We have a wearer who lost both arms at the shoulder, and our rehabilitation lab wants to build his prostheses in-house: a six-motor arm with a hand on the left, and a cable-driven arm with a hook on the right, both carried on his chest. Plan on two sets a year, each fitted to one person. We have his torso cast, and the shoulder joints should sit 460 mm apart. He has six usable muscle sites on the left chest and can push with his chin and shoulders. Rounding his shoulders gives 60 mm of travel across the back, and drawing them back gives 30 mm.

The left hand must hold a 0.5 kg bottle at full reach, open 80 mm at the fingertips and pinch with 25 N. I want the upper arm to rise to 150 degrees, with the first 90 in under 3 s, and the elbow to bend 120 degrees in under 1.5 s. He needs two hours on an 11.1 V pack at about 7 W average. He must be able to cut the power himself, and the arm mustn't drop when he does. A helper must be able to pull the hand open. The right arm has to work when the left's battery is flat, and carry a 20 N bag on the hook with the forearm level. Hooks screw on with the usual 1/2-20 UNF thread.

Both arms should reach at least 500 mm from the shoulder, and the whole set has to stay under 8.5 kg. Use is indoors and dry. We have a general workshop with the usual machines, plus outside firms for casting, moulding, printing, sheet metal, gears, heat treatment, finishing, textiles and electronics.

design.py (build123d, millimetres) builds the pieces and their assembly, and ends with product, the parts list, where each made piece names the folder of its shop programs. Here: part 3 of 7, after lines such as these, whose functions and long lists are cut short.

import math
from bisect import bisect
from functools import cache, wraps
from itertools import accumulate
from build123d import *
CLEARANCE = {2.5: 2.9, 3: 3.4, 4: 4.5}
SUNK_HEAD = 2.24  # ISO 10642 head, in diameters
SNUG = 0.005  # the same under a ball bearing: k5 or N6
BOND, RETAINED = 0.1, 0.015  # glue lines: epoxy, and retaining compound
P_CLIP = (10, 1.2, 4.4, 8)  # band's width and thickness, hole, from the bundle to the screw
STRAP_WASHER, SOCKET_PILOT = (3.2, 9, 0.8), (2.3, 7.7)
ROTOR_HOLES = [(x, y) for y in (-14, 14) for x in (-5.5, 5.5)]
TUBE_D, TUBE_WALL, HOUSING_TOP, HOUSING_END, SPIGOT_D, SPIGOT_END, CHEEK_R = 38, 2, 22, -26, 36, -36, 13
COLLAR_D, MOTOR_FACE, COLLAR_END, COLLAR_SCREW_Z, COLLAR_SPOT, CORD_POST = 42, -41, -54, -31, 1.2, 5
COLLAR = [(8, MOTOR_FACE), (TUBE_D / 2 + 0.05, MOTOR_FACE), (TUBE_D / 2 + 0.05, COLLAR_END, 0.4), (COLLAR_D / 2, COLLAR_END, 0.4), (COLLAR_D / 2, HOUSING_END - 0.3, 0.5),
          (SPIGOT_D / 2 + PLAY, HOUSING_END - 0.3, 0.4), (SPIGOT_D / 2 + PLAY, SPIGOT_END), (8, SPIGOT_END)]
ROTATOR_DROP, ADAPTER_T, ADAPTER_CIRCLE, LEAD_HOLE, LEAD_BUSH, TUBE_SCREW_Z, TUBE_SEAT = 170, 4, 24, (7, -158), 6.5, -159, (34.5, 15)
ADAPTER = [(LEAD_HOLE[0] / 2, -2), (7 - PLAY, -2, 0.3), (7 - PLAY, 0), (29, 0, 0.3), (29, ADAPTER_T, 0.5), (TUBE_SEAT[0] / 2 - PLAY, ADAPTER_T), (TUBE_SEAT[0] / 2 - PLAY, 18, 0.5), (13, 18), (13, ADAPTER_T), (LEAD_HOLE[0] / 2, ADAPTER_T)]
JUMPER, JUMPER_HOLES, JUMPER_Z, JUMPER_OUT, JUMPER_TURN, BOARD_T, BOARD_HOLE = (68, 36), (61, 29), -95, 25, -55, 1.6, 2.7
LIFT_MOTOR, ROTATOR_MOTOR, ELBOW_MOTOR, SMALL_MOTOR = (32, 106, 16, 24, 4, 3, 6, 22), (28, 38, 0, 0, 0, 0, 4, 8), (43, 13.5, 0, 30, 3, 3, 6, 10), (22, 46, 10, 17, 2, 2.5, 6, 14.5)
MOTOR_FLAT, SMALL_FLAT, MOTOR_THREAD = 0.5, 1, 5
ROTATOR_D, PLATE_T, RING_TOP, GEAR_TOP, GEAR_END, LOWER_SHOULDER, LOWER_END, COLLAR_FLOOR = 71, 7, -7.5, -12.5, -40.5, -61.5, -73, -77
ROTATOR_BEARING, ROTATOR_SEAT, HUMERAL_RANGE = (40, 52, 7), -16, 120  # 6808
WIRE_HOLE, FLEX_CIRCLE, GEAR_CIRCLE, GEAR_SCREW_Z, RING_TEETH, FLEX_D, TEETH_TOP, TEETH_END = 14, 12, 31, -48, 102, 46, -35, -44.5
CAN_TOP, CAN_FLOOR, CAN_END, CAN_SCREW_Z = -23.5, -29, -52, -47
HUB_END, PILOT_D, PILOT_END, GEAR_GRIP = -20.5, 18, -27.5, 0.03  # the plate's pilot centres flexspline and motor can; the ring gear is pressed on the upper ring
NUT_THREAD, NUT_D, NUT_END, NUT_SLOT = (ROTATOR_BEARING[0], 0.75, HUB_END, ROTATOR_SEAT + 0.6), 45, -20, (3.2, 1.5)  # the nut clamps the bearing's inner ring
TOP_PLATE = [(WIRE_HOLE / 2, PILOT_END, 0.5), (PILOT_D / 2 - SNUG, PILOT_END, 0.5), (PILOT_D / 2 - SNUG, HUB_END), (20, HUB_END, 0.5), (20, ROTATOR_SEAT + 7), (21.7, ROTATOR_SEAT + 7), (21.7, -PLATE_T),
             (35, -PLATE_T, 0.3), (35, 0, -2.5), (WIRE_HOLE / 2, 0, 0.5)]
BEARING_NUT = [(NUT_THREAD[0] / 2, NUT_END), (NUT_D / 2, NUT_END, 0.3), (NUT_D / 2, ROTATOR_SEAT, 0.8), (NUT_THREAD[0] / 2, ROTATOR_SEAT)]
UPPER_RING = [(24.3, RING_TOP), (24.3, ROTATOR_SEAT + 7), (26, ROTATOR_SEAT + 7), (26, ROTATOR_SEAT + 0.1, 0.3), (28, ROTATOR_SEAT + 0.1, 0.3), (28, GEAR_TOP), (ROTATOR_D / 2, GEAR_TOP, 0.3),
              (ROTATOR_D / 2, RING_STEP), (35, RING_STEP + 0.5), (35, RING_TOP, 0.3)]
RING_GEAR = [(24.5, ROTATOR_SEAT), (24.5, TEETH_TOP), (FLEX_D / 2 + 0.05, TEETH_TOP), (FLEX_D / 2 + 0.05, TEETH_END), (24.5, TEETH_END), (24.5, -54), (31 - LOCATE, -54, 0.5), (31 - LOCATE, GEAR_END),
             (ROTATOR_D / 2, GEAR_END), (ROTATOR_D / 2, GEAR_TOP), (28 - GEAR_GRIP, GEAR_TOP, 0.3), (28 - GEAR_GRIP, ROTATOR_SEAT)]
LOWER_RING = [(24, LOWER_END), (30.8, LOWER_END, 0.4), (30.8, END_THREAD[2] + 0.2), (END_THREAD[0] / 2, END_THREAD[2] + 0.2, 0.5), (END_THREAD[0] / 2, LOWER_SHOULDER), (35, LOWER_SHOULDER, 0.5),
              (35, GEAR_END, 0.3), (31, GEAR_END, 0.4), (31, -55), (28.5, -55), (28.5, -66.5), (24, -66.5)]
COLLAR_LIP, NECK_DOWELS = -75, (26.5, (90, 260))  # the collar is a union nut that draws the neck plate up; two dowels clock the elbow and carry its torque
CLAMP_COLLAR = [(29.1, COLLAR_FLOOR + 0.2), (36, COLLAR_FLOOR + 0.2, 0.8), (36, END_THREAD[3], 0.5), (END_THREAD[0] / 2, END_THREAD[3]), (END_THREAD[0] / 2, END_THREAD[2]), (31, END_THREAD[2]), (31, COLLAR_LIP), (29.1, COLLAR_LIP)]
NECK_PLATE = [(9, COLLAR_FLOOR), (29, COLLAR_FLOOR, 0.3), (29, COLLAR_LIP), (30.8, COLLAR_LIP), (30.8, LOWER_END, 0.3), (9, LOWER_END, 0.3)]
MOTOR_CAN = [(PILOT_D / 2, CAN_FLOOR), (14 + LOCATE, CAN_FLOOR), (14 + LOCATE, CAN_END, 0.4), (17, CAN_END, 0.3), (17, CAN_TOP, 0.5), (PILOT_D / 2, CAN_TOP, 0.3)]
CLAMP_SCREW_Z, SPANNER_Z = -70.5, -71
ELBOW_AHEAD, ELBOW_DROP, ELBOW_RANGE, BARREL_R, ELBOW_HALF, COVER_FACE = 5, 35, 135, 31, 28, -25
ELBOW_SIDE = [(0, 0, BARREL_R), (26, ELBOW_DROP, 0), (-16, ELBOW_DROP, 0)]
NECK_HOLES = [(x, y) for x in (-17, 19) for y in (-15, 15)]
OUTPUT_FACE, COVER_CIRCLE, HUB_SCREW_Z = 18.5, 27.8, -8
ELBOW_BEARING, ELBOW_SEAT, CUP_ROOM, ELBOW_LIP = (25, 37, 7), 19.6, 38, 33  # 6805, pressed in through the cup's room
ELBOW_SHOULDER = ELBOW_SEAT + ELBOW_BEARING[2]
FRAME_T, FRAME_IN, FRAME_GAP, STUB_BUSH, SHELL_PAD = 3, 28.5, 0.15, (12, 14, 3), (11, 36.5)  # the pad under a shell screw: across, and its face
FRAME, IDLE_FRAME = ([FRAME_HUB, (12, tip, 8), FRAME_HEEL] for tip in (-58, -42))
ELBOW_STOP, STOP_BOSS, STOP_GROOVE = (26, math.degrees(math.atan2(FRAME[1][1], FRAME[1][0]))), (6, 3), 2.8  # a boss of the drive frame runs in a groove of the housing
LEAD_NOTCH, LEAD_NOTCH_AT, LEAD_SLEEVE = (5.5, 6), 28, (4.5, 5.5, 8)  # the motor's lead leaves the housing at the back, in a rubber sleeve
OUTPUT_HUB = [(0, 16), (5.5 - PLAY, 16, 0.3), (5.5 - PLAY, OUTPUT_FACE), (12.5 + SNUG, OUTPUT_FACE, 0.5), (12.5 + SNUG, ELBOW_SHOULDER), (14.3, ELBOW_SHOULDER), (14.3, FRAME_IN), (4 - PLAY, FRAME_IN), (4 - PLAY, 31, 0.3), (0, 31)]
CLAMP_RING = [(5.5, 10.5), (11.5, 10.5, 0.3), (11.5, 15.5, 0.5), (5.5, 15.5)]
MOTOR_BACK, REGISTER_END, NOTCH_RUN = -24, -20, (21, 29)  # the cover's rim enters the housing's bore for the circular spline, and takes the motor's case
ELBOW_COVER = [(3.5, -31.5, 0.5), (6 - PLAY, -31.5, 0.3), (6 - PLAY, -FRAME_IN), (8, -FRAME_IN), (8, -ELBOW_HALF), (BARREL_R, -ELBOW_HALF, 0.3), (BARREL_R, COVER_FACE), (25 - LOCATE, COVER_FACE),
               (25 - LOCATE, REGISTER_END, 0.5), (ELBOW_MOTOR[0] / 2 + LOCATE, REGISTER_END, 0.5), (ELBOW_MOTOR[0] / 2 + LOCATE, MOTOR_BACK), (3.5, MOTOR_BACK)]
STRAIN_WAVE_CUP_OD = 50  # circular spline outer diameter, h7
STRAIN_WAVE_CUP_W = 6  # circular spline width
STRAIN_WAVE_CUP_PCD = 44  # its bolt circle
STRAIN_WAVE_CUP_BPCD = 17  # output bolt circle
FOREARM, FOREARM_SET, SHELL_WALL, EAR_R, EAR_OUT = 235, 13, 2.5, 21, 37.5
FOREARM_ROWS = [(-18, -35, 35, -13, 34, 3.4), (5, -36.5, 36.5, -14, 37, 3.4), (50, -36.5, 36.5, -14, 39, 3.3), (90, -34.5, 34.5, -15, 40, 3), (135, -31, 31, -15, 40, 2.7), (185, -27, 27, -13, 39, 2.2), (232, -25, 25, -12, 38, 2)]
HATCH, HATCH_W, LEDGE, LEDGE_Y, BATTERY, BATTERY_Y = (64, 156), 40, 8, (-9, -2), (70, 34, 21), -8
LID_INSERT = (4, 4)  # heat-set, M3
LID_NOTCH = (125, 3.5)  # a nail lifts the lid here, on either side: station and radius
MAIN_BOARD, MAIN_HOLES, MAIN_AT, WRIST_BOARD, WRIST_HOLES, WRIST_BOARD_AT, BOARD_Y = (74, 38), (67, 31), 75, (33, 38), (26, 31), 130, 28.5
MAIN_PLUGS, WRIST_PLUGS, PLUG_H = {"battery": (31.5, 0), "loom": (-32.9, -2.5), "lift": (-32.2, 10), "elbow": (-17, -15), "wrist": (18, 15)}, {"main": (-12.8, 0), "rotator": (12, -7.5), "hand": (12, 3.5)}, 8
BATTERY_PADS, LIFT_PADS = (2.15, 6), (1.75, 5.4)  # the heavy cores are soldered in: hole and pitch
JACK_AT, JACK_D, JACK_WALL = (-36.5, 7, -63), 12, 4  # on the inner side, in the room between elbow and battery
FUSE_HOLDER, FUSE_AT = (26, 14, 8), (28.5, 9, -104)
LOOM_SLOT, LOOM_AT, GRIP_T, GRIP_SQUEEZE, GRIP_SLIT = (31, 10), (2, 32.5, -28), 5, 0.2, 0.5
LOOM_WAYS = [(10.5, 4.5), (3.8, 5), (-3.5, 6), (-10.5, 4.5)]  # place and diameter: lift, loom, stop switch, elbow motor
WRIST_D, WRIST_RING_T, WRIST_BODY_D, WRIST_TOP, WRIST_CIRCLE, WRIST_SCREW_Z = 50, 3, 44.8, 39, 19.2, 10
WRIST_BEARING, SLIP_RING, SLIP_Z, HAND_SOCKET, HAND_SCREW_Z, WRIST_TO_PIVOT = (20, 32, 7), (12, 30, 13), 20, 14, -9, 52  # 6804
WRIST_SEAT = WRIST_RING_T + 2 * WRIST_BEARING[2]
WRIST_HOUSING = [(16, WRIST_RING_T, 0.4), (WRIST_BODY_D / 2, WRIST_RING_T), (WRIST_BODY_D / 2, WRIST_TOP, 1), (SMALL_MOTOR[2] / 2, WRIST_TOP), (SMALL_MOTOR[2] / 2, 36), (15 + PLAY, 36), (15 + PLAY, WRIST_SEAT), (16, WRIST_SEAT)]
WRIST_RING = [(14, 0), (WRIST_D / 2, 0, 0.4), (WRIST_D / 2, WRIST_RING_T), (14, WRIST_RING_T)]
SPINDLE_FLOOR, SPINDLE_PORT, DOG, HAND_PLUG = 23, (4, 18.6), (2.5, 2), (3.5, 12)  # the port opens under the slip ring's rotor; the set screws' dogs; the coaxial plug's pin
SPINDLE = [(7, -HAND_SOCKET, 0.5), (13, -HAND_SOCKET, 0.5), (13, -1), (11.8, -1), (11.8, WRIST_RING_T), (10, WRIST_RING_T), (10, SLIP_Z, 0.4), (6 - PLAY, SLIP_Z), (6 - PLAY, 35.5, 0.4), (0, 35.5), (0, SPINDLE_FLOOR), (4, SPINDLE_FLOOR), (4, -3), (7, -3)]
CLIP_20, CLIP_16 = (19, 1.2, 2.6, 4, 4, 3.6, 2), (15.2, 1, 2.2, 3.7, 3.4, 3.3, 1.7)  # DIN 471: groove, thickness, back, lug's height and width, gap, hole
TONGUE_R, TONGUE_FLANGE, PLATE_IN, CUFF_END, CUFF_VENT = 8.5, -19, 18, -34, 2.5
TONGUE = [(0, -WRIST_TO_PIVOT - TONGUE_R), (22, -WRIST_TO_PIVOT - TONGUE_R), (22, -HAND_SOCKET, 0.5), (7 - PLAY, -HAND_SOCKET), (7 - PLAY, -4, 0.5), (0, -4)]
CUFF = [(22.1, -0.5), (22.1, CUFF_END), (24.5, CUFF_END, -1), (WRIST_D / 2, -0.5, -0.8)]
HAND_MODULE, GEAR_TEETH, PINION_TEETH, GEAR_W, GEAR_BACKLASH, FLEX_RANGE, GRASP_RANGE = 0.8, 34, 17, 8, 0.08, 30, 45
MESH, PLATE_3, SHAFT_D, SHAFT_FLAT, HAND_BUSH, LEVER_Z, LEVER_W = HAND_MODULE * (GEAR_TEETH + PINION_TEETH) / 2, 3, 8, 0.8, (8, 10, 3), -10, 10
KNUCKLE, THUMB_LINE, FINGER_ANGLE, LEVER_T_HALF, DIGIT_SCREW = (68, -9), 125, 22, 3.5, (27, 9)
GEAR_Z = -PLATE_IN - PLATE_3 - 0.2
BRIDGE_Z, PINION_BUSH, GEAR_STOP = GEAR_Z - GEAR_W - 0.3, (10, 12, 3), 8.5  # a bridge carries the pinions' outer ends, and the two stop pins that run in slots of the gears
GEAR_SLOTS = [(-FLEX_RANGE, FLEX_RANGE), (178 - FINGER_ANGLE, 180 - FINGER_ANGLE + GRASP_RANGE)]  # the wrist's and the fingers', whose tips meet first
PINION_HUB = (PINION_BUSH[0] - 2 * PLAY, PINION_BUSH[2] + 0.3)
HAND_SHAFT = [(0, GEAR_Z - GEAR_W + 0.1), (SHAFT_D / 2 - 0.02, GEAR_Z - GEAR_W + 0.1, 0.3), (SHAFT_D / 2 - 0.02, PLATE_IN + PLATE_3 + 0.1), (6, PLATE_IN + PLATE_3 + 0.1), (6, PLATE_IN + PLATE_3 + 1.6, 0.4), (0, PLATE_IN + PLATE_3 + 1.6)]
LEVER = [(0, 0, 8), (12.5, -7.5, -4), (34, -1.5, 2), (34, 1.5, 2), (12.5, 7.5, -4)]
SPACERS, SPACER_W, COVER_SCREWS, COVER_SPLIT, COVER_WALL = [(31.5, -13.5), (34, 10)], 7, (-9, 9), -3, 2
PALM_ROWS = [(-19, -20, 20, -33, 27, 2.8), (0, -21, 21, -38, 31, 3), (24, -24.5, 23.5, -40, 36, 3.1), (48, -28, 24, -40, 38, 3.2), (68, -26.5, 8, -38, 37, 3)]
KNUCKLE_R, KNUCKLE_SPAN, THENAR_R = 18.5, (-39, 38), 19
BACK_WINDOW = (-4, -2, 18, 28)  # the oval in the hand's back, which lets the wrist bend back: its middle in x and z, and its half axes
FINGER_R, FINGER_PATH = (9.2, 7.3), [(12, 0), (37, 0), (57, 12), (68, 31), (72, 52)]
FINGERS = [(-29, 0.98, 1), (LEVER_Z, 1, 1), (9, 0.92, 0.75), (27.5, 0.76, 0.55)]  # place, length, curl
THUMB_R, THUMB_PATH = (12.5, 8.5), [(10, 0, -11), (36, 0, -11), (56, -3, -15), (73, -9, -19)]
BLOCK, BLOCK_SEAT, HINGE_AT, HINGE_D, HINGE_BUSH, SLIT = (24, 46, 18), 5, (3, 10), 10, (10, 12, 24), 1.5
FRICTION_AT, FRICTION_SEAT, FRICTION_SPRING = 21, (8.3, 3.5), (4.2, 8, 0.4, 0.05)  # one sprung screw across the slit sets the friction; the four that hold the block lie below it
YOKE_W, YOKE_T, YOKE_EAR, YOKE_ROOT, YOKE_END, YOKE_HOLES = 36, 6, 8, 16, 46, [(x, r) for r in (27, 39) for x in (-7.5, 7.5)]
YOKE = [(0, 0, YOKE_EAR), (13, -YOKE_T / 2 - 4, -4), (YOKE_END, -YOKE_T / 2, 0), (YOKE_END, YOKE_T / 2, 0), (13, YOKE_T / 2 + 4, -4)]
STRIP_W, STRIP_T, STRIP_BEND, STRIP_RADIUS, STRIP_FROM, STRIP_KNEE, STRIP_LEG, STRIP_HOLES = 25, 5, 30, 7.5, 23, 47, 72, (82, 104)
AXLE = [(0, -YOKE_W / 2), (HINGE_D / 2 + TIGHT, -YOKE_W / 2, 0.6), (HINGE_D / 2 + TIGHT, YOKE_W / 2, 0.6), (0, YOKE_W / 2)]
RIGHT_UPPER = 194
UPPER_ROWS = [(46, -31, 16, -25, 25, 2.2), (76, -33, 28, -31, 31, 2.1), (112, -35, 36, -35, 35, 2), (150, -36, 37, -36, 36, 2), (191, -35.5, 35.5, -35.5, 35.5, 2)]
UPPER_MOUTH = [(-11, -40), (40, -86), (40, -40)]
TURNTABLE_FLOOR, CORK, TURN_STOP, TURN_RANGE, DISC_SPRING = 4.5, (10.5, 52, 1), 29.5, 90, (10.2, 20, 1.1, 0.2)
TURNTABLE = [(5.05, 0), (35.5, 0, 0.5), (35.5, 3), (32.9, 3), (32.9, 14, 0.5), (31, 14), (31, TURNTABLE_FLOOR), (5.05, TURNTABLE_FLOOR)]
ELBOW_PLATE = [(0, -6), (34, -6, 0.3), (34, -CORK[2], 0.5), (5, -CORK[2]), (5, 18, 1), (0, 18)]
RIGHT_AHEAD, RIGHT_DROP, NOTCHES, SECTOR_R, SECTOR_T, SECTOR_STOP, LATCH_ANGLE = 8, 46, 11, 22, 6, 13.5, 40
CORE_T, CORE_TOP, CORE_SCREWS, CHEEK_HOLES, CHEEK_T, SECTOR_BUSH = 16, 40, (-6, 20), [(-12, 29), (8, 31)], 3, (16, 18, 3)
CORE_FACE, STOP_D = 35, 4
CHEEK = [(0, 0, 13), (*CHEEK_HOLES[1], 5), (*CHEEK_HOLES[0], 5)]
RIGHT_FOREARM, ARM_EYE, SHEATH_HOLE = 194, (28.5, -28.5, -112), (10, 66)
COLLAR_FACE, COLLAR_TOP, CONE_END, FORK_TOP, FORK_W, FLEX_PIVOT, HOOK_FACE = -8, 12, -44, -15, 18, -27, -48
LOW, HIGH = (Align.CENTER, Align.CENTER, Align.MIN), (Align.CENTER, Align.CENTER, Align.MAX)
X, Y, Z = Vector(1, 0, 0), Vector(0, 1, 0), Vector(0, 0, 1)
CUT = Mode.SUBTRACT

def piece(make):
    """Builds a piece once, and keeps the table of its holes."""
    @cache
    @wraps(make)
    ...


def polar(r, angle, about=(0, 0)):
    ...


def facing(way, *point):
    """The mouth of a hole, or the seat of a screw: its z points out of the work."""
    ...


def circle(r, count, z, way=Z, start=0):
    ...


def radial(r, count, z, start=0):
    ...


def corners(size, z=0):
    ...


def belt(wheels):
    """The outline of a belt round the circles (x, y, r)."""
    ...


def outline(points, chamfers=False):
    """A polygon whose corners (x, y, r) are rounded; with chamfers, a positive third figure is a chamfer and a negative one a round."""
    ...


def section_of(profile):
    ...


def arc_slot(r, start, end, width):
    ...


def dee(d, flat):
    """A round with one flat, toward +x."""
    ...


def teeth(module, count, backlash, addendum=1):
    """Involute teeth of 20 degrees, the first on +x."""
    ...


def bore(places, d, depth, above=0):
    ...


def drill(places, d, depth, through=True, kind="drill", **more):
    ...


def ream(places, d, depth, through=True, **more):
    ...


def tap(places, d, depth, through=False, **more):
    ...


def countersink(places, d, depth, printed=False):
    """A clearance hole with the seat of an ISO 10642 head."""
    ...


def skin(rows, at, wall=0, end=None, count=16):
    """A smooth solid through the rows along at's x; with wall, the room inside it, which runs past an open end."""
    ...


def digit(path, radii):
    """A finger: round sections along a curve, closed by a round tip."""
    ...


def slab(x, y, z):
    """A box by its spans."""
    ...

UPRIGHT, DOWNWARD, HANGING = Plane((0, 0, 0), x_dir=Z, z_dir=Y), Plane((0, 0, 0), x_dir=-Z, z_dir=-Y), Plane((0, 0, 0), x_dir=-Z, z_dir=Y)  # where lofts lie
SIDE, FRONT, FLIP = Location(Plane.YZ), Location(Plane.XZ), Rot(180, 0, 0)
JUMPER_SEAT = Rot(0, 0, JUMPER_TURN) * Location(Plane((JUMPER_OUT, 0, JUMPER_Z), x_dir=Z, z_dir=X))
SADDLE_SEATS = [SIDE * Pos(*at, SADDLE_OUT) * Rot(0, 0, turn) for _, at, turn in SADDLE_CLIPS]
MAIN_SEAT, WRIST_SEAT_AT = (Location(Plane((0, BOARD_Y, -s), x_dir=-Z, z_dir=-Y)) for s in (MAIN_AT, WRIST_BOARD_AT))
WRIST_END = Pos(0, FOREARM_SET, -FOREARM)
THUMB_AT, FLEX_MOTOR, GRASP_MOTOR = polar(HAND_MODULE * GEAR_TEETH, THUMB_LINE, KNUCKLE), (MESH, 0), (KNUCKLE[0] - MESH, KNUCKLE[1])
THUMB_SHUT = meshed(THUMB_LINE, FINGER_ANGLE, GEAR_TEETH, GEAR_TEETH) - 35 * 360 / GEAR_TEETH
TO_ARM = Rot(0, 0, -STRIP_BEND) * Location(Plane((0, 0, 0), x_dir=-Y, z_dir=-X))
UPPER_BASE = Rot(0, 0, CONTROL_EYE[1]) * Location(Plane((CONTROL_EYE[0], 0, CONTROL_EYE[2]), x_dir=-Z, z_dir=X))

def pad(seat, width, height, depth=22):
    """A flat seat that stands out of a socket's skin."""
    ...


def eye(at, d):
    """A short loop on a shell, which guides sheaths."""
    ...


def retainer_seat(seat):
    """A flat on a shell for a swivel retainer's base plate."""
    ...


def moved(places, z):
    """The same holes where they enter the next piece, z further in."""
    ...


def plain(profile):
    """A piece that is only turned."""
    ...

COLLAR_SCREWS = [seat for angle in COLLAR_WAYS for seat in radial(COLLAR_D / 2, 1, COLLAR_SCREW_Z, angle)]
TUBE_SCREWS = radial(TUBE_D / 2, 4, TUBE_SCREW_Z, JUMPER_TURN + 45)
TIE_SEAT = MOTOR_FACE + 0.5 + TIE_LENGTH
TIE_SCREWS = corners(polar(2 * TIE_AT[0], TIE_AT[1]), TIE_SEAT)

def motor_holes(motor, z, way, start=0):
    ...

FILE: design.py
@piece
def make_motor_collar():
    with BuildPart() as collar:
        revolve(section_of(COLLAR), Axis.Z)
        countersink(motor_holes(LIFT_MOTOR, SPIGOT_END, Z), 3, SPIGOT_END - MOTOR_FACE)
        tap(moved(TIE_SCREWS, TIE_SEAT - SPIGOT_END), 3, SPIGOT_END - MOTOR_FACE, through=True)
        drill(COLLAR_SCREWS, 6.5, COLLAR_SPOT, through=False)
        drill(COLLAR_SCREWS, CLEARANCE[3], 4.5)
    return collar.part


@piece
def make_humeral_tube():
    with BuildPart() as part:
        with BuildSketch(Plane.XY.offset(MOTOR_FACE)):
            Circle(TUBE_D / 2)
            Circle(TUBE_D / 2 - TUBE_WALL, mode=CUT)
        extrude(amount=ADAPTER_T - ROTATOR_DROP - MOTOR_FACE)
        bore([facing(-Z, 0, 0, ADAPTER_T - ROTATOR_DROP)], *TUBE_SEAT)
        drill(radial(TUBE_D / 2, 1, LEAD_HOLE[1], JUMPER_TURN), LEAD_HOLE[0], 3)
        drill(TUBE_SCREWS, CLEARANCE[3], 3)
    return part.part


ADAPTER_SCREWS = circle(ADAPTER_CIRCLE, 3, ADAPTER_T, Z, 30)


@piece
def make_rotator_adapter():
    with BuildPart() as adapter:
        revolve(section_of(ADAPTER), Axis.Z)
        drill(ADAPTER_SCREWS, CLEARANCE[4], ADAPTER_T)
        drill(radial(TUBE_SEAT[0] / 2, 1, LEAD_HOLE[1] + ROTATOR_DROP, JUMPER_TURN), LEAD_HOLE[0], 5)
        tap([Pos(0, 0, ROTATOR_DROP) * p for p in moved(TUBE_SCREWS, (TUBE_D - TUBE_SEAT[0]) / 2)], 3, 4.7, through=True)
    return adapter.part


@piece
def make_board_saddle():
    with BuildPart() as saddle:
        with BuildSketch(Plane(JUMPER_SEAT).offset(-3)):
            RectangleRounded(*JUMPER, 3)
        extrude(amount=-8)
        with Locations(*(JUMPER_SEAT * p for p in corners(JUMPER_HOLES))):
            Cylinder(2.8, 4, align=HIGH)
        add(slab((12, TUBE_D / 2 + 2.5), (-10, 7), (JUMPER_Z - JUMPER[0] / 2, JUMPER_Z + JUMPER[0] / 2)))  # the wing that carries the clips
        with Locations(*SADDLE_SEATS):
            Cylinder(P_CLIP[0] / 2 + 0.5, 10, align=HIGH)
        bore(SADDLE_SEATS, *SOCKET_PILOT)
        Cylinder(TUBE_D / 2 + BOND, 2 * ROTATOR_DROP, mode=CUT)
        bore([JUMPER_SEAT * p for p in corners(JUMPER_HOLES)], 1.75, 7)
    return saddle.part


def bare_board(size, holes):
    with BuildPart() as board:
        with BuildSketch():
            Rectangle(*size)
            with Locations(*corners(holes)):
                Circle(BOARD_HOLE / 2, mode=CUT)
        extrude(amount=BOARD_T)
    return board.part


@piece
def make_jumper_board():
    return bare_board(JUMPER, JUMPER_HOLES)


@piece
def make_main_board():
    with BuildPart() as board:
        add(bare_board(MAIN_BOARD, MAIN_HOLES))
        bore([Pos(*MAIN_PLUGS["battery"], BOARD_T) * Pos(0, s * BATTERY_PADS[1] / 2) for s in (1, -1)], BATTERY_PADS[0], BOARD_T)
        bore([Pos(*MAIN_PLUGS["lift"], BOARD_T) * Pos(s * LIFT_PADS[1] / 2, 0) for s in (1, -1)], LIFT_PADS[0], BOARD_T)
    return board.part


@piece
def make_wrist_board():
    return bare_board(WRIST_BOARD, WRIST_HOLES)


# ---- Humeral rotator
FLEX_SCREWS, GEAR_SCREWS, LOWER_SCREWS = circle(FLEX_CIRCLE, 6, -3.5), circle(GEAR_CIRCLE, 6, RING_TOP), radial(35, 6, GEAR_SCREW_Z, 30)
NECK_SCREWS = [Pos(x, y, LOWER_END) for x, y in NECK_HOLES]
NECK_PINS = [Pos(*polar(NECK_DOWELS[0], angle), LOWER_END) for angle in NECK_DOWELS[1]]


@piece
def make_rotator_plate():
    with BuildPart() as plate:
        revolve(section_of(TOP_PLATE), Axis.Z)
        extrude(Plane.XY.offset(-PLATE_T) * arc_slot(GEAR_CIRCLE, 90 - HUMERAL_RANGE - 2, 90 + HUMERAL_RANGE + 2, 3.2), 3, mode=CUT)  # the stop
        drill(circle(FLEX_CIRCLE, 6, 0), 8, 3.5, through=False)
        drill(circle(FLEX_CIRCLE, 6, 0), CLEARANCE[3], -HUB_END)
        tap(moved(ADAPTER_SCREWS, ADAPTER_T), 4, PLATE_T, through=True)
    return plate.part


@piece
def make_bearing_nut():
    with BuildPart() as nut:
        revolve(section_of(BEARING_NUT), Axis.Z)
        with BuildSketch(Plane.XY.offset(NUT_END)):  # for a pronged socket
            with PolarLocations(NUT_D / 2, 4):
                Rectangle(8, NUT_SLOT[0])
        extrude(amount=NUT_SLOT[1], mode=CUT)
    return nut.part


@piece
def make_upper_ring():
    with BuildPart() as ring:
        revolve(section_of(UPPER_RING), Axis.Z)
        countersink(GEAR_SCREWS, 3, RING_TOP - GEAR_TOP)
        ream([Pos(0, GEAR_CIRCLE, RING_TOP)], 3, RING_TOP - GEAR_TOP)
    return ring.part


RING_GAPS = [polar(FLEX_D / 2 + rise, 360 / RING_TEETH * (k + t)) for k in range(RING_TEETH) for rise, t in ((-0.1, 0), (0.7, 0.2), (0.7, 0.45), (-0.1, 0.65))]


@piece
def make_ring_gear():
    with BuildPart() as gear:
        revolve(section_of(RING_GEAR), Axis.Z)
        with BuildSketch(Plane.XY.offset(TEETH_END)):
            Polygon(*RING_GAPS, align=None)
        extrude(amount=TEETH_TOP - TEETH_END, mode=CUT)
        tap(moved(GEAR_SCREWS, RING_TOP - GEAR_TOP), 3, 16)
        tap(moved(LOWER_SCREWS, 4), 3, 7, through=True)
    return gear.part


@piece
def make_lower_ring():
    with BuildPart() as ring:
        revolve(section_of(LOWER_RING), Axis.Z)
        countersink(LOWER_SCREWS, 3, 4.5)
        ream([p * FLIP for p in NECK_PINS], 3.05, 4.5, through=False)
    return ring.part


@piece
def make_clamp_collar():
    with BuildPart() as collar:
        revolve(section_of(CLAMP_COLLAR), Axis.Z)
        tap(radial(36, 1, CLAMP_SCREW_Z, 90), 3, 5.3, through=True)
        drill(radial(36, 6, SPANNER_Z), 3, 2.5, through=False)  # for a pin spanner
    return collar.part


@piece
def make_neck_plate():
    with BuildPart() as plate:
        revolve(section_of(NECK_PLATE), Axis.Z)
        countersink(NECK_SCREWS, 4, LOWER_END - COLLAR_FLOOR)
        ream(NECK_PINS, 3, LOWER_END - COLLAR_FLOOR)
    return plate.part


@piece
def make_motor_can():
    with BuildPart() as can:
        revolve(section_of(MOTOR_CAN), Axis.Z)
        tap(circle(FLEX_CIRCLE, 6, CAN_TOP), 3, CAN_TOP - CAN_FLOOR, through=True)
        tap(radial(17, 2, CAN_SCREW_Z), 3, 3.3, through=True)
    return can.part


# ---- Left elbow and forearm
OUTPUT_CIRCLE = STRAIN_WAVE_CUP_BPCD / 2
SPLINE_SCREWS, COVER_SCREWS_AT = circle(STRAIN_WAVE_CUP_PCD / 2, 6, -STRAIN_WAVE_CUP_W, -Z), circle(COVER_CIRCLE, 4, -ELBOW_HALF, -Z, 45)
OUTPUT_SCREWS = circle(OUTPUT_CIRCLE, 6, FRAME_IN + FRAME_T)
FRAMES = {1: FRAME, -1: IDLE_FRAME}
SHELL_SCREWS = [facing(s * X, s * SHELL_PAD[1], y, z) for s, frame in FRAMES.items() for y, z, _ in frame[1:]]
WRIST_SCREWS = radial(WRIST_D / 2, 3, WRIST_SCREW_Z, 90)
LID_SCREWS = [facing(-Y, 0, LEDGE_Y[0] - 3, -s) for s in (HATCH[0] + LEDGE / 2, HATCH[1] - LEDGE / 2)]
BOARD_SCREWS = [seat * p for seat, holes in ((MAIN_SEAT, MAIN_HOLES), (WRIST_SEAT_AT, WRIST_HOLES)) for p in corners(holes)]
JACK_SEAT, FUSE_SEAT, GRIP_SEAT = facing(-X, *JACK_AT), Location(Plane(FUSE_AT, x_dir=Z, z_dir=-X)), Location(Plane(LOOM_AT, x_dir=X, z_dir=Y))

@piece
def make_elbow_housing():
    with BuildPart() as housing:
        extrude(Plane.XY.offset(COVER_FACE) * belt(ELBOW_SIDE), ELBOW_HALF - COVER_FACE)
        for d, end in ((STRAIN_WAVE_CUP_OD, 0), (CUP_ROOM, ELBOW_SEAT), (ELBOW_BEARING[1] - 2 * SNUG, ELBOW_SHOULDER), (ELBOW_LIP, ELBOW_HALF)):
            bore([facing(-Z, 0, 0, COVER_FACE)], d, end - COVER_FACE)
        extrude(Plane.XY.offset(ELBOW_HALF) * arc_slot(ELBOW_STOP[0], ELBOW_STOP[1] - ELBOW_RANGE - 1, ELBOW_STOP[1] + 1, STOP_BOSS[0] + 0.8), -STOP_GROOVE, mode=CUT)
        with Locations(Rot(0, 0, LEAD_NOTCH_AT) * Pos(BARREL_R, 0, COVER_FACE)):
            Box(BARREL_R / 2, *LEAD_NOTCH, align=LOW, mode=CUT)
        tap(moved(SPLINE_SCREWS, STRAIN_WAVE_CUP_W), 3, 7.5)
        tap(moved(COVER_SCREWS_AT, ELBOW_HALF + COVER_FACE), 2.5, 6.5)
        tap([facing(Y, y + ELBOW_AHEAD, ELBOW_DROP, x) for x, y in NECK_HOLES], 4, 7.2)
    return housing.part


@piece
def make_output_hub():
    with BuildPart() as hub:
        revolve(section_of(OUTPUT_HUB), Axis.Z)
        drill(moved(OUTPUT_SCREWS, FRAME_T), CLEARANCE[3], FRAME_IN - OUTPUT_FACE)
    return hub.part


@piece
def make_clamp_ring():
    with BuildPart() as ring:
        revolve(section_of(CLAMP_RING), Axis.Z)
        tap(circle(OUTPUT_CIRCLE, 6, CLAMP_RING[-1][1]), 3, 5, through=True)
    return ring.part


@piece
def make_elbow_cover():
    with BuildPart() as cover:
        revolve(section_of(ELBOW_COVER), Axis.Z)
        with BuildSketch(Plane.XY.offset(COVER_FACE)):  # the lead's way through the rim
            add(belt([(*polar(r, LEAD_NOTCH_AT), LEAD_NOTCH[0] / 2) for r in NOTCH_RUN]))
        extrude(amount=LEAD_NOTCH[1], mode=CUT)
        countersink(COVER_SCREWS_AT, 2.5, ELBOW_HALF + COVER_FACE)
        countersink(motor_holes(ELBOW_MOTOR, -ELBOW_HALF, -Z), 3, ELBOW_HALF + MOTOR_BACK)
    return cover.part


@piece
def make_drive_frame():
    with BuildPart() as frame:
        extrude(belt(FRAME), FRAME_T)
        ream([Pos(0, 0, FRAME_T)], 8, FRAME_T)
        with Locations(polar(*ELBOW_STOP)):
            Cylinder(STOP_BOSS[0] / 2, STOP_BOSS[1], align=HIGH)
        countersink(circle(OUTPUT_CIRCLE, 6, FRAME_T), 3, FRAME_T)
        tap([Pos(x, y, FRAME_T) for x, y, _ in FRAME[1:]], 4, FRAME_T, through=True)
    return frame.part


@piece
def make_idle_frame():
    with BuildPart() as frame:
        extrude(belt(IDLE_FRAME), FRAME_T)
        ream([Pos(0, 0, FRAME_T)], STUB_BUSH[1], FRAME_T)
        tap([Pos(x, y, FRAME_T) for x, y, _ in IDLE_FRAME[1:]], 4, FRAME_T, through=True)
    return frame.part


def hatch(gap):
    with BuildPart() as room:
        with BuildSketch(Plane.XZ.offset(-LEDGE_Y[0])):
            with Locations((0, -sum(HATCH) / 2)):
                RectangleRounded(HATCH_W + 2 * gap, HATCH[1] - HATCH[0] + 2 * gap, 4 + gap)
        extrude(amount=15)
    return room.part


def loom_slot(more):
    with BuildSketch() as slot:
        SlotOverall(LOOM_SLOT[0] + 2 * more, LOOM_SLOT[1] + 2 * more)
    return slot.sketch


@piece
def make_loom_grip():
    """Each cable is pushed in through its slit; the shell's slot then squeezes the rubber on to all four."""
    with BuildPart() as grip:
        with BuildSketch():
            add(loom_slot(GRIP_SQUEEZE))
            for x, d in LOOM_WAYS:
                with Locations((x, 0)):
                    Circle(d / 2 - GRIP_SQUEEZE, mode=CUT)
                    Rectangle(GRIP_SLIT, LOOM_SLOT[1], align=(Align.CENTER, Align.MIN), mode=CUT)
        extrude(amount=GRIP_T)
    return grip.part


@piece
def make_forearm_shell():
    wide = (-45, 45)
    with BuildPart() as room:
        add(skin(FOREARM_ROWS, HANGING, SHELL_WALL))
        add([slab(sorted((s * FRAME_IN, s * 45)), (-20, 45), (frame[1][1] - frame[1][2] - 2.5, 25)) for s, frame in FRAMES.items()], mode=CUT)  # the frames' seats
        add([slab(wide, (-25, LEDGE_Y[1]), (-s - LEDGE, -s)) for s in (HATCH[0], HATCH[1] - LEDGE)], mode=CUT)  # the lid's ledges
        add(slab(wide, (-25, 50), (-FOREARM - 5, WRIST_TOP - FOREARM - 10)), mode=CUT)
        with Locations(*BOARD_SCREWS):
            Cylinder(3, 14, align=HIGH, mode=CUT)
        with Locations(JACK_SEAT):  # the seat of its nut
            Cylinder(JACK_D / 2 + 3, JACK_WALL, align=HIGH, mode=CUT)
        add(pad(FUSE_SEAT, *FUSE_HOLDER[:2], 8), mode=CUT)
        extrude(GRIP_SEAT * loom_slot(2), 2 * GRIP_T, mode=CUT)
    with BuildPart() as shell:
        add(skin(FOREARM_ROWS, HANGING))
        extrude(Plane.YZ * belt([(0, 0, EAR_R - 4), (-30, -40, 0), (-30, -250, 0), (50, -250, 0), (50, -40, 0), (12, -12, 27)]), 50, both=True, mode=Mode.INTERSECT)
        for s in (1, -1):
            with Locations(facing(s * X, s * FRAME_IN, 0, 0)):
                add(plain([(0, 0), (EAR_R, 0), (EAR_R, EAR_OUT - FRAME_IN, -3), (0, EAR_OUT - FRAME_IN)]))
        with Locations(JACK_SEAT):
            Cylinder(JACK_D / 2 + 2, JACK_WALL, align=HIGH)
        with Locations(*SHELL_SCREWS):
            Cylinder(SHELL_PAD[0] / 2, 4, align=HIGH)
        add(room.part, mode=CUT)
        extrude(Plane.YZ * belt([(0, 0, BARREL_R + 0.8), (-40, 0, 0), (-40, -38, 0), (-6, -38, 0)]), FRAME_IN - 0.1, both=True, mode=CUT)
        with Locations(Rot(ELBOW_RANGE, 0, 0) * Pos(0, ELBOW_AHEAD, ELBOW_DROP - 1.5)):  # room for the rotator at full flexion
            Cylinder(37.5, 60, align=LOW, mode=CUT)
        for s, (hub, tip, heel) in FRAMES.items():  # the pockets, open toward the elbow
            pocket = [(y, z, r + FRAME_GAP) for y, z, r in ((hub[0], 30, hub[2]), hub, tip, heel, (heel[0], 30, heel[2]))]
            extrude(Plane.YZ * belt(pocket), s * (FRAME_IN + FRAME_T + 0.05), mode=CUT)
        bore([WRIST_END * FLIP], WRIST_BODY_D + 0.3, WRIST_TOP + 1)
        add(hatch(0.3), mode=CUT)
        add(slab((-HATCH_W / 2 - 0.2, HATCH_W / 2 + 0.2), (LEDGE_Y[0] - 1, 0), (LEDGE - HATCH[1], -HATCH[0] - LEDGE)), mode=CUT)
        countersink(SHELL_SCREWS, 4, 6, printed=True)
        countersink([WRIST_END * p for p in WRIST_SCREWS], 3, 4, printed=True)
        bore(moved(LID_SCREWS, 3), *LID_INSERT)
        bore(moved(LID_SCREWS, 3), CLEARANCE[3], 8)
        bore(BOARD_SCREWS, 1.75, 5.6)
        bore([JACK_SEAT], JACK_D + 0.4, 8)
        bore([JACK_SEAT], JACK_D + 3, 0, above=3)
        bore(moved([JACK_SEAT], JACK_WALL), JACK_D + 5.4, 3)
        extrude(GRIP_SEAT * loom_slot(0), 2 * GRIP_T, mode=CUT)
    return shell.part


@piece
def make_battery_lid():
    notches = [facing(-Y, s * HATCH_W / 2, LEDGE_Y[0] - 1, -LID_NOTCH[0]) for s in (1, -1)]
    with BuildPart() as room:
        add(skin(FOREARM_ROWS, HANGING, SHELL_WALL))
        add([slab((-8, 8), (-25, 0), (-HATCH[1], -HATCH[0]))], mode=CUT)
        bore(notches, 2 * LID_NOTCH[1] + 3, 2, above=8)  # their floors
    with BuildPart() as lid:
        add(skin(FOREARM_ROWS, HANGING) & hatch(0))
        add(room.part, mode=CUT)
        add(slab((-8, 8), (LEDGE_Y[0] - 1, BATTERY_Y), (LEDGE + 3 - HATCH[1], -HATCH[0] - LEDGE - 3)))
        bore(notches, 2 * LID_NOTCH[1], 0, above=8)
        bore(LID_SCREWS, 3.6, 4)
        bore([p * Pos(0, 0, 6) for p in LID_SCREWS], 6.2, 6)
    return lid.part


# ---- Left wrist and hand
RING_SCREWS, HAND_SCREWS = circle(WRIST_CIRCLE, 3, 0, -Z, 30), radial(13, 2, HAND_SCREW_Z, 90)
SLIP_SCREW = radial(WRIST_BODY_D / 2, 1, SLIP_Z + 6)


@piece
def make_wrist_housing():
    with BuildPart() as housing:
        revolve(section_of(WRIST_HOUSING), Axis.Z)
        countersink(motor_holes(SMALL_MOTOR, WRIST_TOP - 3, -Z), 2.5, 3)
        tap(moved(RING_SCREWS, WRIST_RING_T), 2.5, 6.5)
        tap(moved(WRIST_SCREWS, (WRIST_D - WRIST_BODY_D) / 2), 3, 4.2)
        tap(SLIP_SCREW, 3, 7.6, through=True)
        drill([Pos(0, 13, WRIST_TOP)], 3.5, 3)  # the slip ring's leads
    return housing.part


@piece
def make_wrist_ring():
    with BuildPart() as ring:
        revolve(section_of(WRIST_RING), Axis.Z)
        countersink(RING_SCREWS, 2.5, WRIST_RING_T)
    return ring.part


def clip_groove(clip, z):
    return section_of([(clip[0] / 2, z), (clip[0], z), (clip[0], z + clip[1] + 0.1), (clip[0] / 2, z + clip[1] + 0.1)])


@piece
def make_wrist_spindle():
    with BuildPart() as spindle:
        revolve(section_of(SPINDLE), Axis.Z)
        revolve(clip_groove(CLIP_20, WRIST_SEAT), Axis.Z, mode=CUT)
        extrude(Plane.XY.offset(SLIP_Z) * dee(SMALL_MOTOR[6] + 0.04, SMALL_FLAT), 20, mode=CUT)
        tap(HAND_SCREWS, 4, 6.5, through=True)
        drill(radial(WRIST_BEARING[0] / 2, 1, SPINDLE_PORT[1], 90), SPINDLE_PORT[0], 7)  # the hand's leads
    return spindle.part


@piece
def make_wrist_tongue():
    with BuildPart() as tongue:
        revolve(section_of(TONGUE), Axis.Z)
        with BuildPart(mode=CUT):
            add(slab((-30, 30), (-30, 30), (-70, TONGUE_FLANGE)))
            extrude(Plane.XZ * belt([(0, -WRIST_TO_PIVOT, TONGUE_R), (TONGUE_R, TONGUE_FLANGE + 1, 0), (-TONGUE_R, TONGUE_FLANGE + 1, 0)]), PLATE_IN - 0.15, both=True, mode=CUT)
        ream([facing(Y, 0, PLATE_IN - 0.15, -WRIST_TO_PIVOT)], SHAFT_D, 2 * PLATE_IN - 0.3)
        ream([facing(-X, -TONGUE_R, LEVER_Z, -WRIST_TO_PIVOT)], 3, 2 * TONGUE_R)
        drill([Pos(0, 0, -4)], 5, 26, through=False)  # the hand's leads
        drill(moved(HAND_SCREWS, 6), DOG[0] + 0.1, DOG[1] + 0.6, through=False)
        drill([facing(-X, -TONGUE_R, 0, -27)], 5, TONGUE_R + 2.5, through=False)
    return tongue.part


@piece
def make_wrist_cuff():
    with BuildPart() as cuff:
        revolve(section_of(CUFF), Axis.Z)
        bore(radial(WRIST_D / 2, 2, HAND_SCREW_Z, 90), 4.5, 5, above=1)
        bore(radial(WRIST_D / 2, 2, HAND_SCREW_Z), CUFF_VENT, 5, above=1)
    return cuff.part


HAND_PIVOTS = [(0, 0), KNUCKLE, THUMB_AT]
HAND_OUTLINE = [(0, 0, 10.5), (*GRASP_MOTOR, 14), (*KNUCKLE, 9), (71, 9.6, -8), (*THUMB_AT, 9)]
HAND_MOTOR_SCREWS = [Pos(*at) * p for at in (FLEX_MOTOR, GRASP_MOTOR) for p in motor_holes(SMALL_MOTOR, -PLATE_IN - PLATE_3, -Z, 90)]
SPACER_SCREWS, BRIDGE_SCREWS = [Pos(*at, PLATE_IN + PLATE_3) for at in SPACERS], [facing(-Z, *at, BRIDGE_Z - PLATE_3) for at in SPACERS]
HAND_STOPS = [(GEAR_STOP, 0), (KNUCKLE[0] - GEAR_STOP, KNUCKLE[1])]
BRIDGE = [(*HAND_STOPS[0], 3.5), (*SPACERS[0], 4.2), (*GRASP_MOTOR, 8), (*HAND_STOPS[1], 3.5), (*SPACERS[1], 4.5), (*FLEX_MOTOR, 10)]
COVER_SEATS = [facing(s * Y, x, y + s * (SPACER_W / 2 + 6), z) for s, (x, y) in zip((-1, 1), SPACERS) for z in COVER_SCREWS]


@piece
def make_motor_plate():
    with BuildPart() as plate:
        extrude(Plane.XY.offset(-PLATE_IN) * belt(HAND_OUTLINE), -PLATE_3)
        ream([facing(-Z, *at, -PLATE_IN - PLATE_3) for at in HAND_PIVOTS], HAND_BUSH[1], PLATE_3)
        ream([facing(-Z, *at, -PLATE_IN - PLATE_3) for at in (FLEX_MOTOR, GRASP_MOTOR)], SMALL_MOTOR[2], PLATE_3)
        countersink(HAND_MOTOR_SCREWS, 2.5, PLATE_3)
        drill([facing(-Z, *at, -PLATE_IN - PLATE_3) for at in SPACERS], CLEARANCE[3], PLATE_3)
        ream([facing(-Z, *at, -PLATE_IN - PLATE_3) for at in HAND_STOPS], 3, PLATE_3)
    return plate.part


@piece
def make_side_plate():
    with BuildPart() as plate:
        with BuildSketch(Plane.XY.offset(PLATE_IN)):
            add(belt(HAND_OUTLINE))
            with Locations(FLEX_MOTOR, GRASP_MOTOR):
                Circle(SMALL_MOTOR[0] / 2 + 0.2, mode=CUT)
        extrude(amount=PLATE_3)
        ream([Pos(*at, PLATE_IN + PLATE_3) for at in HAND_PIVOTS], HAND_BUSH[1], PLATE_3)
        countersink(SPACER_SCREWS, 3, PLATE_3)
    return plate.part


@piece
def make_gear_bridge():
    with BuildPart() as bridge:
        extrude(Plane.XY.offset(BRIDGE_Z) * belt(BRIDGE), -PLATE_3)
        extrude(Plane.XY.offset(BRIDGE_Z) * belt([(*at, 3.8) for at in SPACERS]), -PLATE_IN - PLATE_3 - BRIDGE_Z)
        ream([Pos(*at, BRIDGE_Z) for at in (FLEX_MOTOR, GRASP_MOTOR)], PINION_BUSH[1], PLATE_3)
        ream([Pos(*at, BRIDGE_Z) for at in HAND_STOPS], 3.05, PLATE_3)
        countersink(BRIDGE_SCREWS, 3, -PLATE_IN - BRIDGE_Z)
    return bridge.part


@piece
def make_hand_spacer():
    with BuildPart() as spacer:
        Box(SPACER_W, SPACER_W, 2 * PLATE_IN)
        tap([facing(s * Z, 0, 0, s * PLATE_IN) for s in (1, -1)], 3, 6.4)
        tap([facing(Y, 0, SPACER_W / 2, z) for z in COVER_SCREWS], 2.5, SPACER_W, through=True)
    return spacer.part


@piece
def make_hand_shaft():
    with BuildPart() as shaft:
        revolve(section_of(HAND_SHAFT), Axis.Z)
        add(slab((SHAFT_D / 2 - SHAFT_FLAT - 0.02, SHAFT_D), (-SHAFT_D, SHAFT_D), (-40, GEAR_Z)), mode=CUT)
        tap([facing(-Z, 0, 0, HAND_SHAFT[0][1])], 4, 9)
        ream([facing(Y, 0, SHAFT_D / 2, LEVER_Z)], 3, SHAFT_D)
    return shaft.part


@piece
def make_hand_gear():
    with BuildPart() as gear:
        extrude(teeth(HAND_MODULE, GEAR_TEETH, GEAR_BACKLASH), GEAR_W)
        for hole in (dee(SHAFT_D, SHAFT_FLAT), *(arc_slot(GEAR_STOP, *ends, 3.2) for ends in GEAR_SLOTS)):
            extrude(hole, GEAR_W, mode=CUT)
    return gear.part


@piece
def make_hand_pinion():
    with BuildPart() as pinion:
        extrude(teeth(HAND_MODULE, PINION_TEETH, GEAR_BACKLASH), GEAR_W)
        Cylinder(PINION_HUB[0] / 2, PINION_HUB[1], align=HIGH)
        extrude(dee(SMALL_MOTOR[6] + 0.04, SMALL_FLAT), GEAR_W, both=True, mode=CUT)
    return pinion.part


@piece
def make_digit_lever():
    with BuildPart() as lever:
        extrude(Plane.XY.offset(LEVER_Z) * belt(LEVER), LEVER_W / 2, both=True)
        ream([Pos(0, 0, LEVER_Z + LEVER_W / 2)], SHAFT_D, LEVER_W)
        ream([facing(Y, 0, 8, LEVER_Z)], 3, 16)
        tap([facing(Y, DIGIT_SCREW[0], LEVER_T_HALF, LEVER_Z)], 3, 2 * LEVER_T_HALF, through=True)
    return lever.part


def palm(wall):
    """The hand's skin, with the knuckles and the ball of the thumb round their axes."""
    r, (low, high), t = KNUCKLE_R - wall, (KNUCKLE_SPAN[0] + wall, KNUCKLE_SPAN[1] - wall), THENAR_R - wall
    with BuildPart() as hand:
        add(skin(PALM_ROWS, Plane.XY, wall, count=12))
        add(Pos(*KNUCKLE) * Rot(0, 0, 170) * plain([(0, low), (r, low, wall - 10), (r, high, wall - 12), (0, high)]))
        add(Pos(*THUMB_AT) * Rot(0, 0, 230) * plain([(0, low + 2), (t, low + 2, wall - 8), (t, 2, -40), (t - 7, 29 - wall, wall - 7), (0, 29 - wall)]))
    return hand.part


@cache
def hand_skin():
    with BuildPart() as room:
        add(palm(COVER_WALL))
        with Locations(*moved(COVER_SEATS, 6)):
            Cylinder(4, 16, align=LOW, mode=CUT)
    with BuildPart() as cover:
        add(palm(0))
        add(room.part, mode=CUT)
        extrude(belt([(0, 0, 17.3), (*polar(50, -83), 0), (120, -50, 0), (120, 50, 0), (*polar(50, 83), 0)]), 50, both=True, mode=Mode.INTERSECT)
        for at, first in ((KNUCKLE, FINGER_ANGLE - GRASP_RANGE), (THUMB_AT, THUMB_SHUT)):  # the levers swing through
            extrude(Pos(*at, LEVER_Z) * outline([(0, 0), polar(30, first - 16), polar(30, first + GRASP_RANGE / 2), polar(30, first + GRASP_RANGE + 16)]), LEVER_W / 2 + 0.5, both=True, mode=CUT)
        extrude(belt([(0, 0, TONGUE_R + 1), *((*polar(30, 180 + s * (FLEX_RANGE + 20)), 0) for s in (-1, 1))]), PLATE_IN + 0.5, both=True, mode=CUT)  # the tongue swings here
        countersink(COVER_SEATS, 2.5, 7, printed=True)
        bore([p * Pos(0, 0, 8) for p in COVER_SEATS], SUNK_HEAD * 2.5, 6)
    return cover.part


@piece
def make_hand_back():
    with BuildPart() as cover:
        add(hand_skin())
        split(bisect_by=Plane.XZ.offset(-COVER_SPLIT), keep=Keep.TOP)
        with BuildSketch(Plane.XZ.offset(TONGUE_R)):
            with Locations(BACK_WINDOW[:2]):
                Ellipse(*BACK_WINDOW[2:])
        extrude(amount=25, mode=CUT)
    return cover.part


@piece
def make_hand_palm():
    with BuildPart() as cover:
        add(hand_skin())
        split(bisect_by=Plane.XZ.offset(-COVER_SPLIT), keep=Keep.BOTTOM)
    return cover.part


def digit_screw(back):
    return facing(back * Y, DIGIT_SCREW[0], back * DIGIT_SCREW[1], LEVER_Z)


def lever_socket(back):
    """Cuts a digit for its lever, which a screw draws against the digit's back."""
    add(slab((10, 36.3), sorted((back * LEVER_T_HALF, -back * (LEVER_T_HALF + 0.3))), (LEVER_Z - LEVER_W / 2 - 0.2, LEVER_Z + LEVER_W / 2 + 0.2)), mode=CUT)
    countersink([digit_screw(back)], 3, DIGIT_SCREW[1], printed=True)
    bore([digit_screw(back) * Pos(0, 0, 6)], SUNK_HEAD * 3, 4)


@piece
def make_fingers():
    with BuildPart() as fingers:
        for k, (z, length, curl) in enumerate(FINGERS):
            path = [(12 + (x - 12) * length + y * (1 - curl) * 0.5, y * length * curl, z) for x, y in FINGER_PATH]
            add(digit(path, [r * (1, 1, 0.97, 0.9)[k] for r in FINGER_R]))
        extrude(Plane.XY.offset(FINGERS[0][0]) * outline([(13, -7.8), (31, -6, 5.5), (31, 6, 5.5), (13, 7.8)]), FINGERS[-1][0] - FINGERS[0][0])  # the web
        Cylinder(KNUCKLE_R + 0.6, 100, mode=CUT)
        lever_socket(-1)
    return fingers.part


@piece
def make_thumb():
    with BuildPart() as thumb:
        add(digit(THUMB_PATH, THUMB_R))
        Cylinder(THENAR_R + 0.6, 100, mode=CUT)
        lever_socket(1)
    return thumb.part


# ---- Right shoulder and upper arm
BLOCK_SCREWS, FRICTION_MOUTH = [Pos(x, y, BLOCK_SEAT) for x, y in ROTOR_HOLES], [Pos(0, FRICTION_AT, BLOCK[2])]
FRICTION_SPRINGS = [moved(FRICTION_MOUTH, FRICTION_SEAT[1] - k * FRICTION_SPRING[2])[0] for k in (0, 1)]
YOKE_SCREWS = [facing(-Y, r, -YOKE_T / 2 - STRIP_T, x) for x, r in YOKE_HOLES]
AXLE_PINS = [facing(Y, 0, YOKE_EAR, s * (YOKE_W + BLOCK[0]) / 4) for s in (1, -1)]
STRIP_CENTRE = (STRIP_KNEE, -YOKE_T / 2 - STRIP_T - STRIP_RADIUS)
STRIP_OUT = (TO_ARM.inverse() * Pos(*polar(STRIP_RADIUS + STRIP_T, 90 - STRIP_BEND, STRIP_CENTRE))).position  # where the leg begins, on its outer face
STRIP_SCREWS = [facing(-X, STRIP_OUT.X - 11.5, 0, -s) for s in STRIP_HOLES]


@piece
def make_hinge_block():
    with BuildPart() as block:
        with BuildSketch():
            with Locations((0, HINGE_AT[0])):
                RectangleRounded(*BLOCK[:2], 5)
        extrude(amount=BLOCK[2])
        add(slab((-BLOCK[0], BLOCK[0]), (HINGE_AT[0], BLOCK[1]), (HINGE_AT[1] - SLIT / 2, HINGE_AT[1] + SLIT / 2)), mode=CUT)
        ream([facing(X, BLOCK[0] / 2, *HINGE_AT)], HINGE_BUSH[1], BLOCK[0])
        mouths, jaw = moved(BLOCK_SCREWS, BLOCK_SEAT - BLOCK[2]), HINGE_AT[1] - SLIT / 2
        drill(mouths, 7.6, BLOCK[2] - BLOCK_SEAT, through=False)
        drill(mouths, CLEARANCE[4], BLOCK[2])
        drill(FRICTION_MOUTH, *FRICTION_SEAT, through=False)
        drill(FRICTION_MOUTH, CLEARANCE[4], BLOCK[2] - jaw, through=False)
        tap(moved(FRICTION_MOUTH, BLOCK[2] - jaw), 4, jaw, through=True)
    return block.part


@piece
def make_yoke():
    half = BLOCK[0] / 2 + 0.1
    with BuildPart() as yoke:
        extrude(belt(YOKE), YOKE_W / 2, both=True)
        add(slab((-10, YOKE_ROOT), (-10, 10), (-half, half)), mode=CUT)
        with Locations(*(facing(Y, YOKE_ROOT - 1.4, 0, s * (half - 1.4)) for s in (1, -1))):  # corner reliefs
            Cylinder(2.2, 20, mode=CUT)
        ream([Pos(0, 0, YOKE_W / 2)], HINGE_D, YOKE_W)
        tap(moved(YOKE_SCREWS, STRIP_T), 3, YOKE_T, through=True)
        ream(AXLE_PINS, 3, 2 * YOKE_EAR, above=0.5)
    return yoke.part


@piece
def make_hinge_axle():
    with BuildPart() as axle:
        revolve(section_of(AXLE), Axis.Z)
        ream(moved(AXLE_PINS, YOKE_EAR - AXLE[1][0]), 3, 2 * AXLE[1][0])
    return axle.part


@piece
def make_humeral_plate():
    top, low = -YOKE_T / 2, -YOKE_T / 2 - STRIP_T
    inner, outer = ([polar(r, 90 - STRIP_BEND * t, STRIP_CENTRE) for t in (0, 0.5, 1)] for r in (STRIP_RADIUS, STRIP_RADIUS + STRIP_T))
    with BuildPart() as plate:
        with BuildSketch():
            with BuildLine():
                Polyline(outer[0], (STRIP_FROM, top), (STRIP_FROM, low), inner[0])
                ThreePointArc(*inner)
                Polyline(inner[2], polar(STRIP_LEG, -STRIP_BEND, inner[2]), polar(STRIP_LEG, -STRIP_BEND, outer[2]), outer[2])
                ThreePointArc(*outer)
            make_face()
        extrude(amount=STRIP_W / 2, both=True)
        drill(YOKE_SCREWS, CLEARANCE[3], STRIP_T)
        tap([TO_ARM * p for p in moved(STRIP_SCREWS, 11.5)], 4, STRIP_T, through=True)
    return plate.part


@piece
def make_upper_shell():
    face = STRIP_OUT.X
    with BuildPart() as room:
        add(skin(UPPER_ROWS, DOWNWARD, SHELL_WALL))
        add(slab((-50, face + STRIP_T + 2.5), (-16, 16), (STRIP_OUT.Z - STRIP_LEG - 4, -40)), mode=CUT)  # holds the humeral plate
        add(slab((-50, 50), (-50, 50), (-RIGHT_UPPER, 13 - RIGHT_UPPER)), mode=CUT)
    with BuildPart() as shell:
        add(skin(UPPER_ROWS, DOWNWARD))
        add(eye(ARM_EYE, 10.5))
        retainer_seat(UPPER_BASE)
        add(room.part, mode=CUT)
        extrude(Plane.XZ * outline(UPPER_MOUTH), 50, both=True, mode=CUT)
        add(slab((face, face + STRIP_T + 0.3), (-STRIP_W / 2 - 0.2, STRIP_W / 2 + 0.2), (STRIP_OUT.Z - STRIP_LEG - 1, -30)), mode=CUT)
        bore([facing(-Z, 0, 0, -RIGHT_UPPER)], 66, 14.5)
        countersink(STRIP_SCREWS, 4, 12, printed=True)
    return shell.part


@piece
def make_turntable():
    with BuildPart() as table:
        revolve(section_of(TURNTABLE), Axis.Z)
        extrude(arc_slot(TURN_STOP, -TURN_RANGE, TURN_RANGE, 3.1), 2.5, mode=CUT)
    return table.part


@piece
def make_friction_washer():
    return tube(*CORK)


PLATE_SCREWS = [Pos(0, y - RIGHT_AHEAD, -CORK[2]) for y in CORE_SCREWS]


@piece
def make_elbow_plate():
    with BuildPart() as plate:
        revolve(section_of(ELBOW_PLATE), Axis.Z)
        countersink(PLATE_SCREWS, 4, 5)
        ream([Pos(TURN_STOP, 0, -CORK[2])], 3, 5)
    return plate.part


# ---- Right elbow and forearm
CHEEK_SCREWS = [facing(s * Z, *at, s * (CORE_T / 2 + CHEEK_T)) for s in (1, -1) for at in CHEEK_HOLES]
RIGHT_WRIST_SCREWS = radial(WRIST_D / 2, 3, COLLAR_TOP / 2, 270)
ELBOW_LATCH = facing((*polar(1, LATCH_ANGLE), 0), *polar(SECTOR_R + 0.4, LATCH_ANGLE), 0)


@piece
def make_elbow_core():
    face = [polar(s, LATCH_ANGLE + 90, polar(CORE_FACE, LATCH_ANGLE)) for s in (-7, 4.5)]
    with BuildPart() as core:
        with BuildSketch():
            add(outline([(-18, 14), (14, 9), face[0], (*face[1], 3), (face[1][0], CORE_TOP), (-18, CORE_TOP)]))
            Circle(SECTOR_R + 0.4, mode=CUT)
        extrude(amount=CORE_T / 2, both=True)
        tap([facing(Y, y, CORE_TOP, 0) for y in CORE_SCREWS], 4, 8.2)
        tap([Pos(*at, CORE_T / 2) for at in CHEEK_HOLES], 3, CORE_T, through=True)
        tap([ELBOW_LATCH * Pos(0, 0, CORE_FACE - SECTOR_R - 0.4)], 6, CORE_FACE - SECTOR_R, through=True)
    return core.part

@piece
def make_elbow_cheek():
    with BuildPart() as cheek:
        extrude(belt(CHEEK), CHEEK_T)
        ream([Pos(0, 0, CHEEK_T)], SECTOR_BUSH[1], CHEEK_T)
        ream([Pos(0, SECTOR_STOP, CHEEK_T)], STOP_D, CHEEK_T)
        drill([Pos(*at, CHEEK_T) for at in CHEEK_HOLES], CLEARANCE[3], CHEEK_T)
    return cheek.part
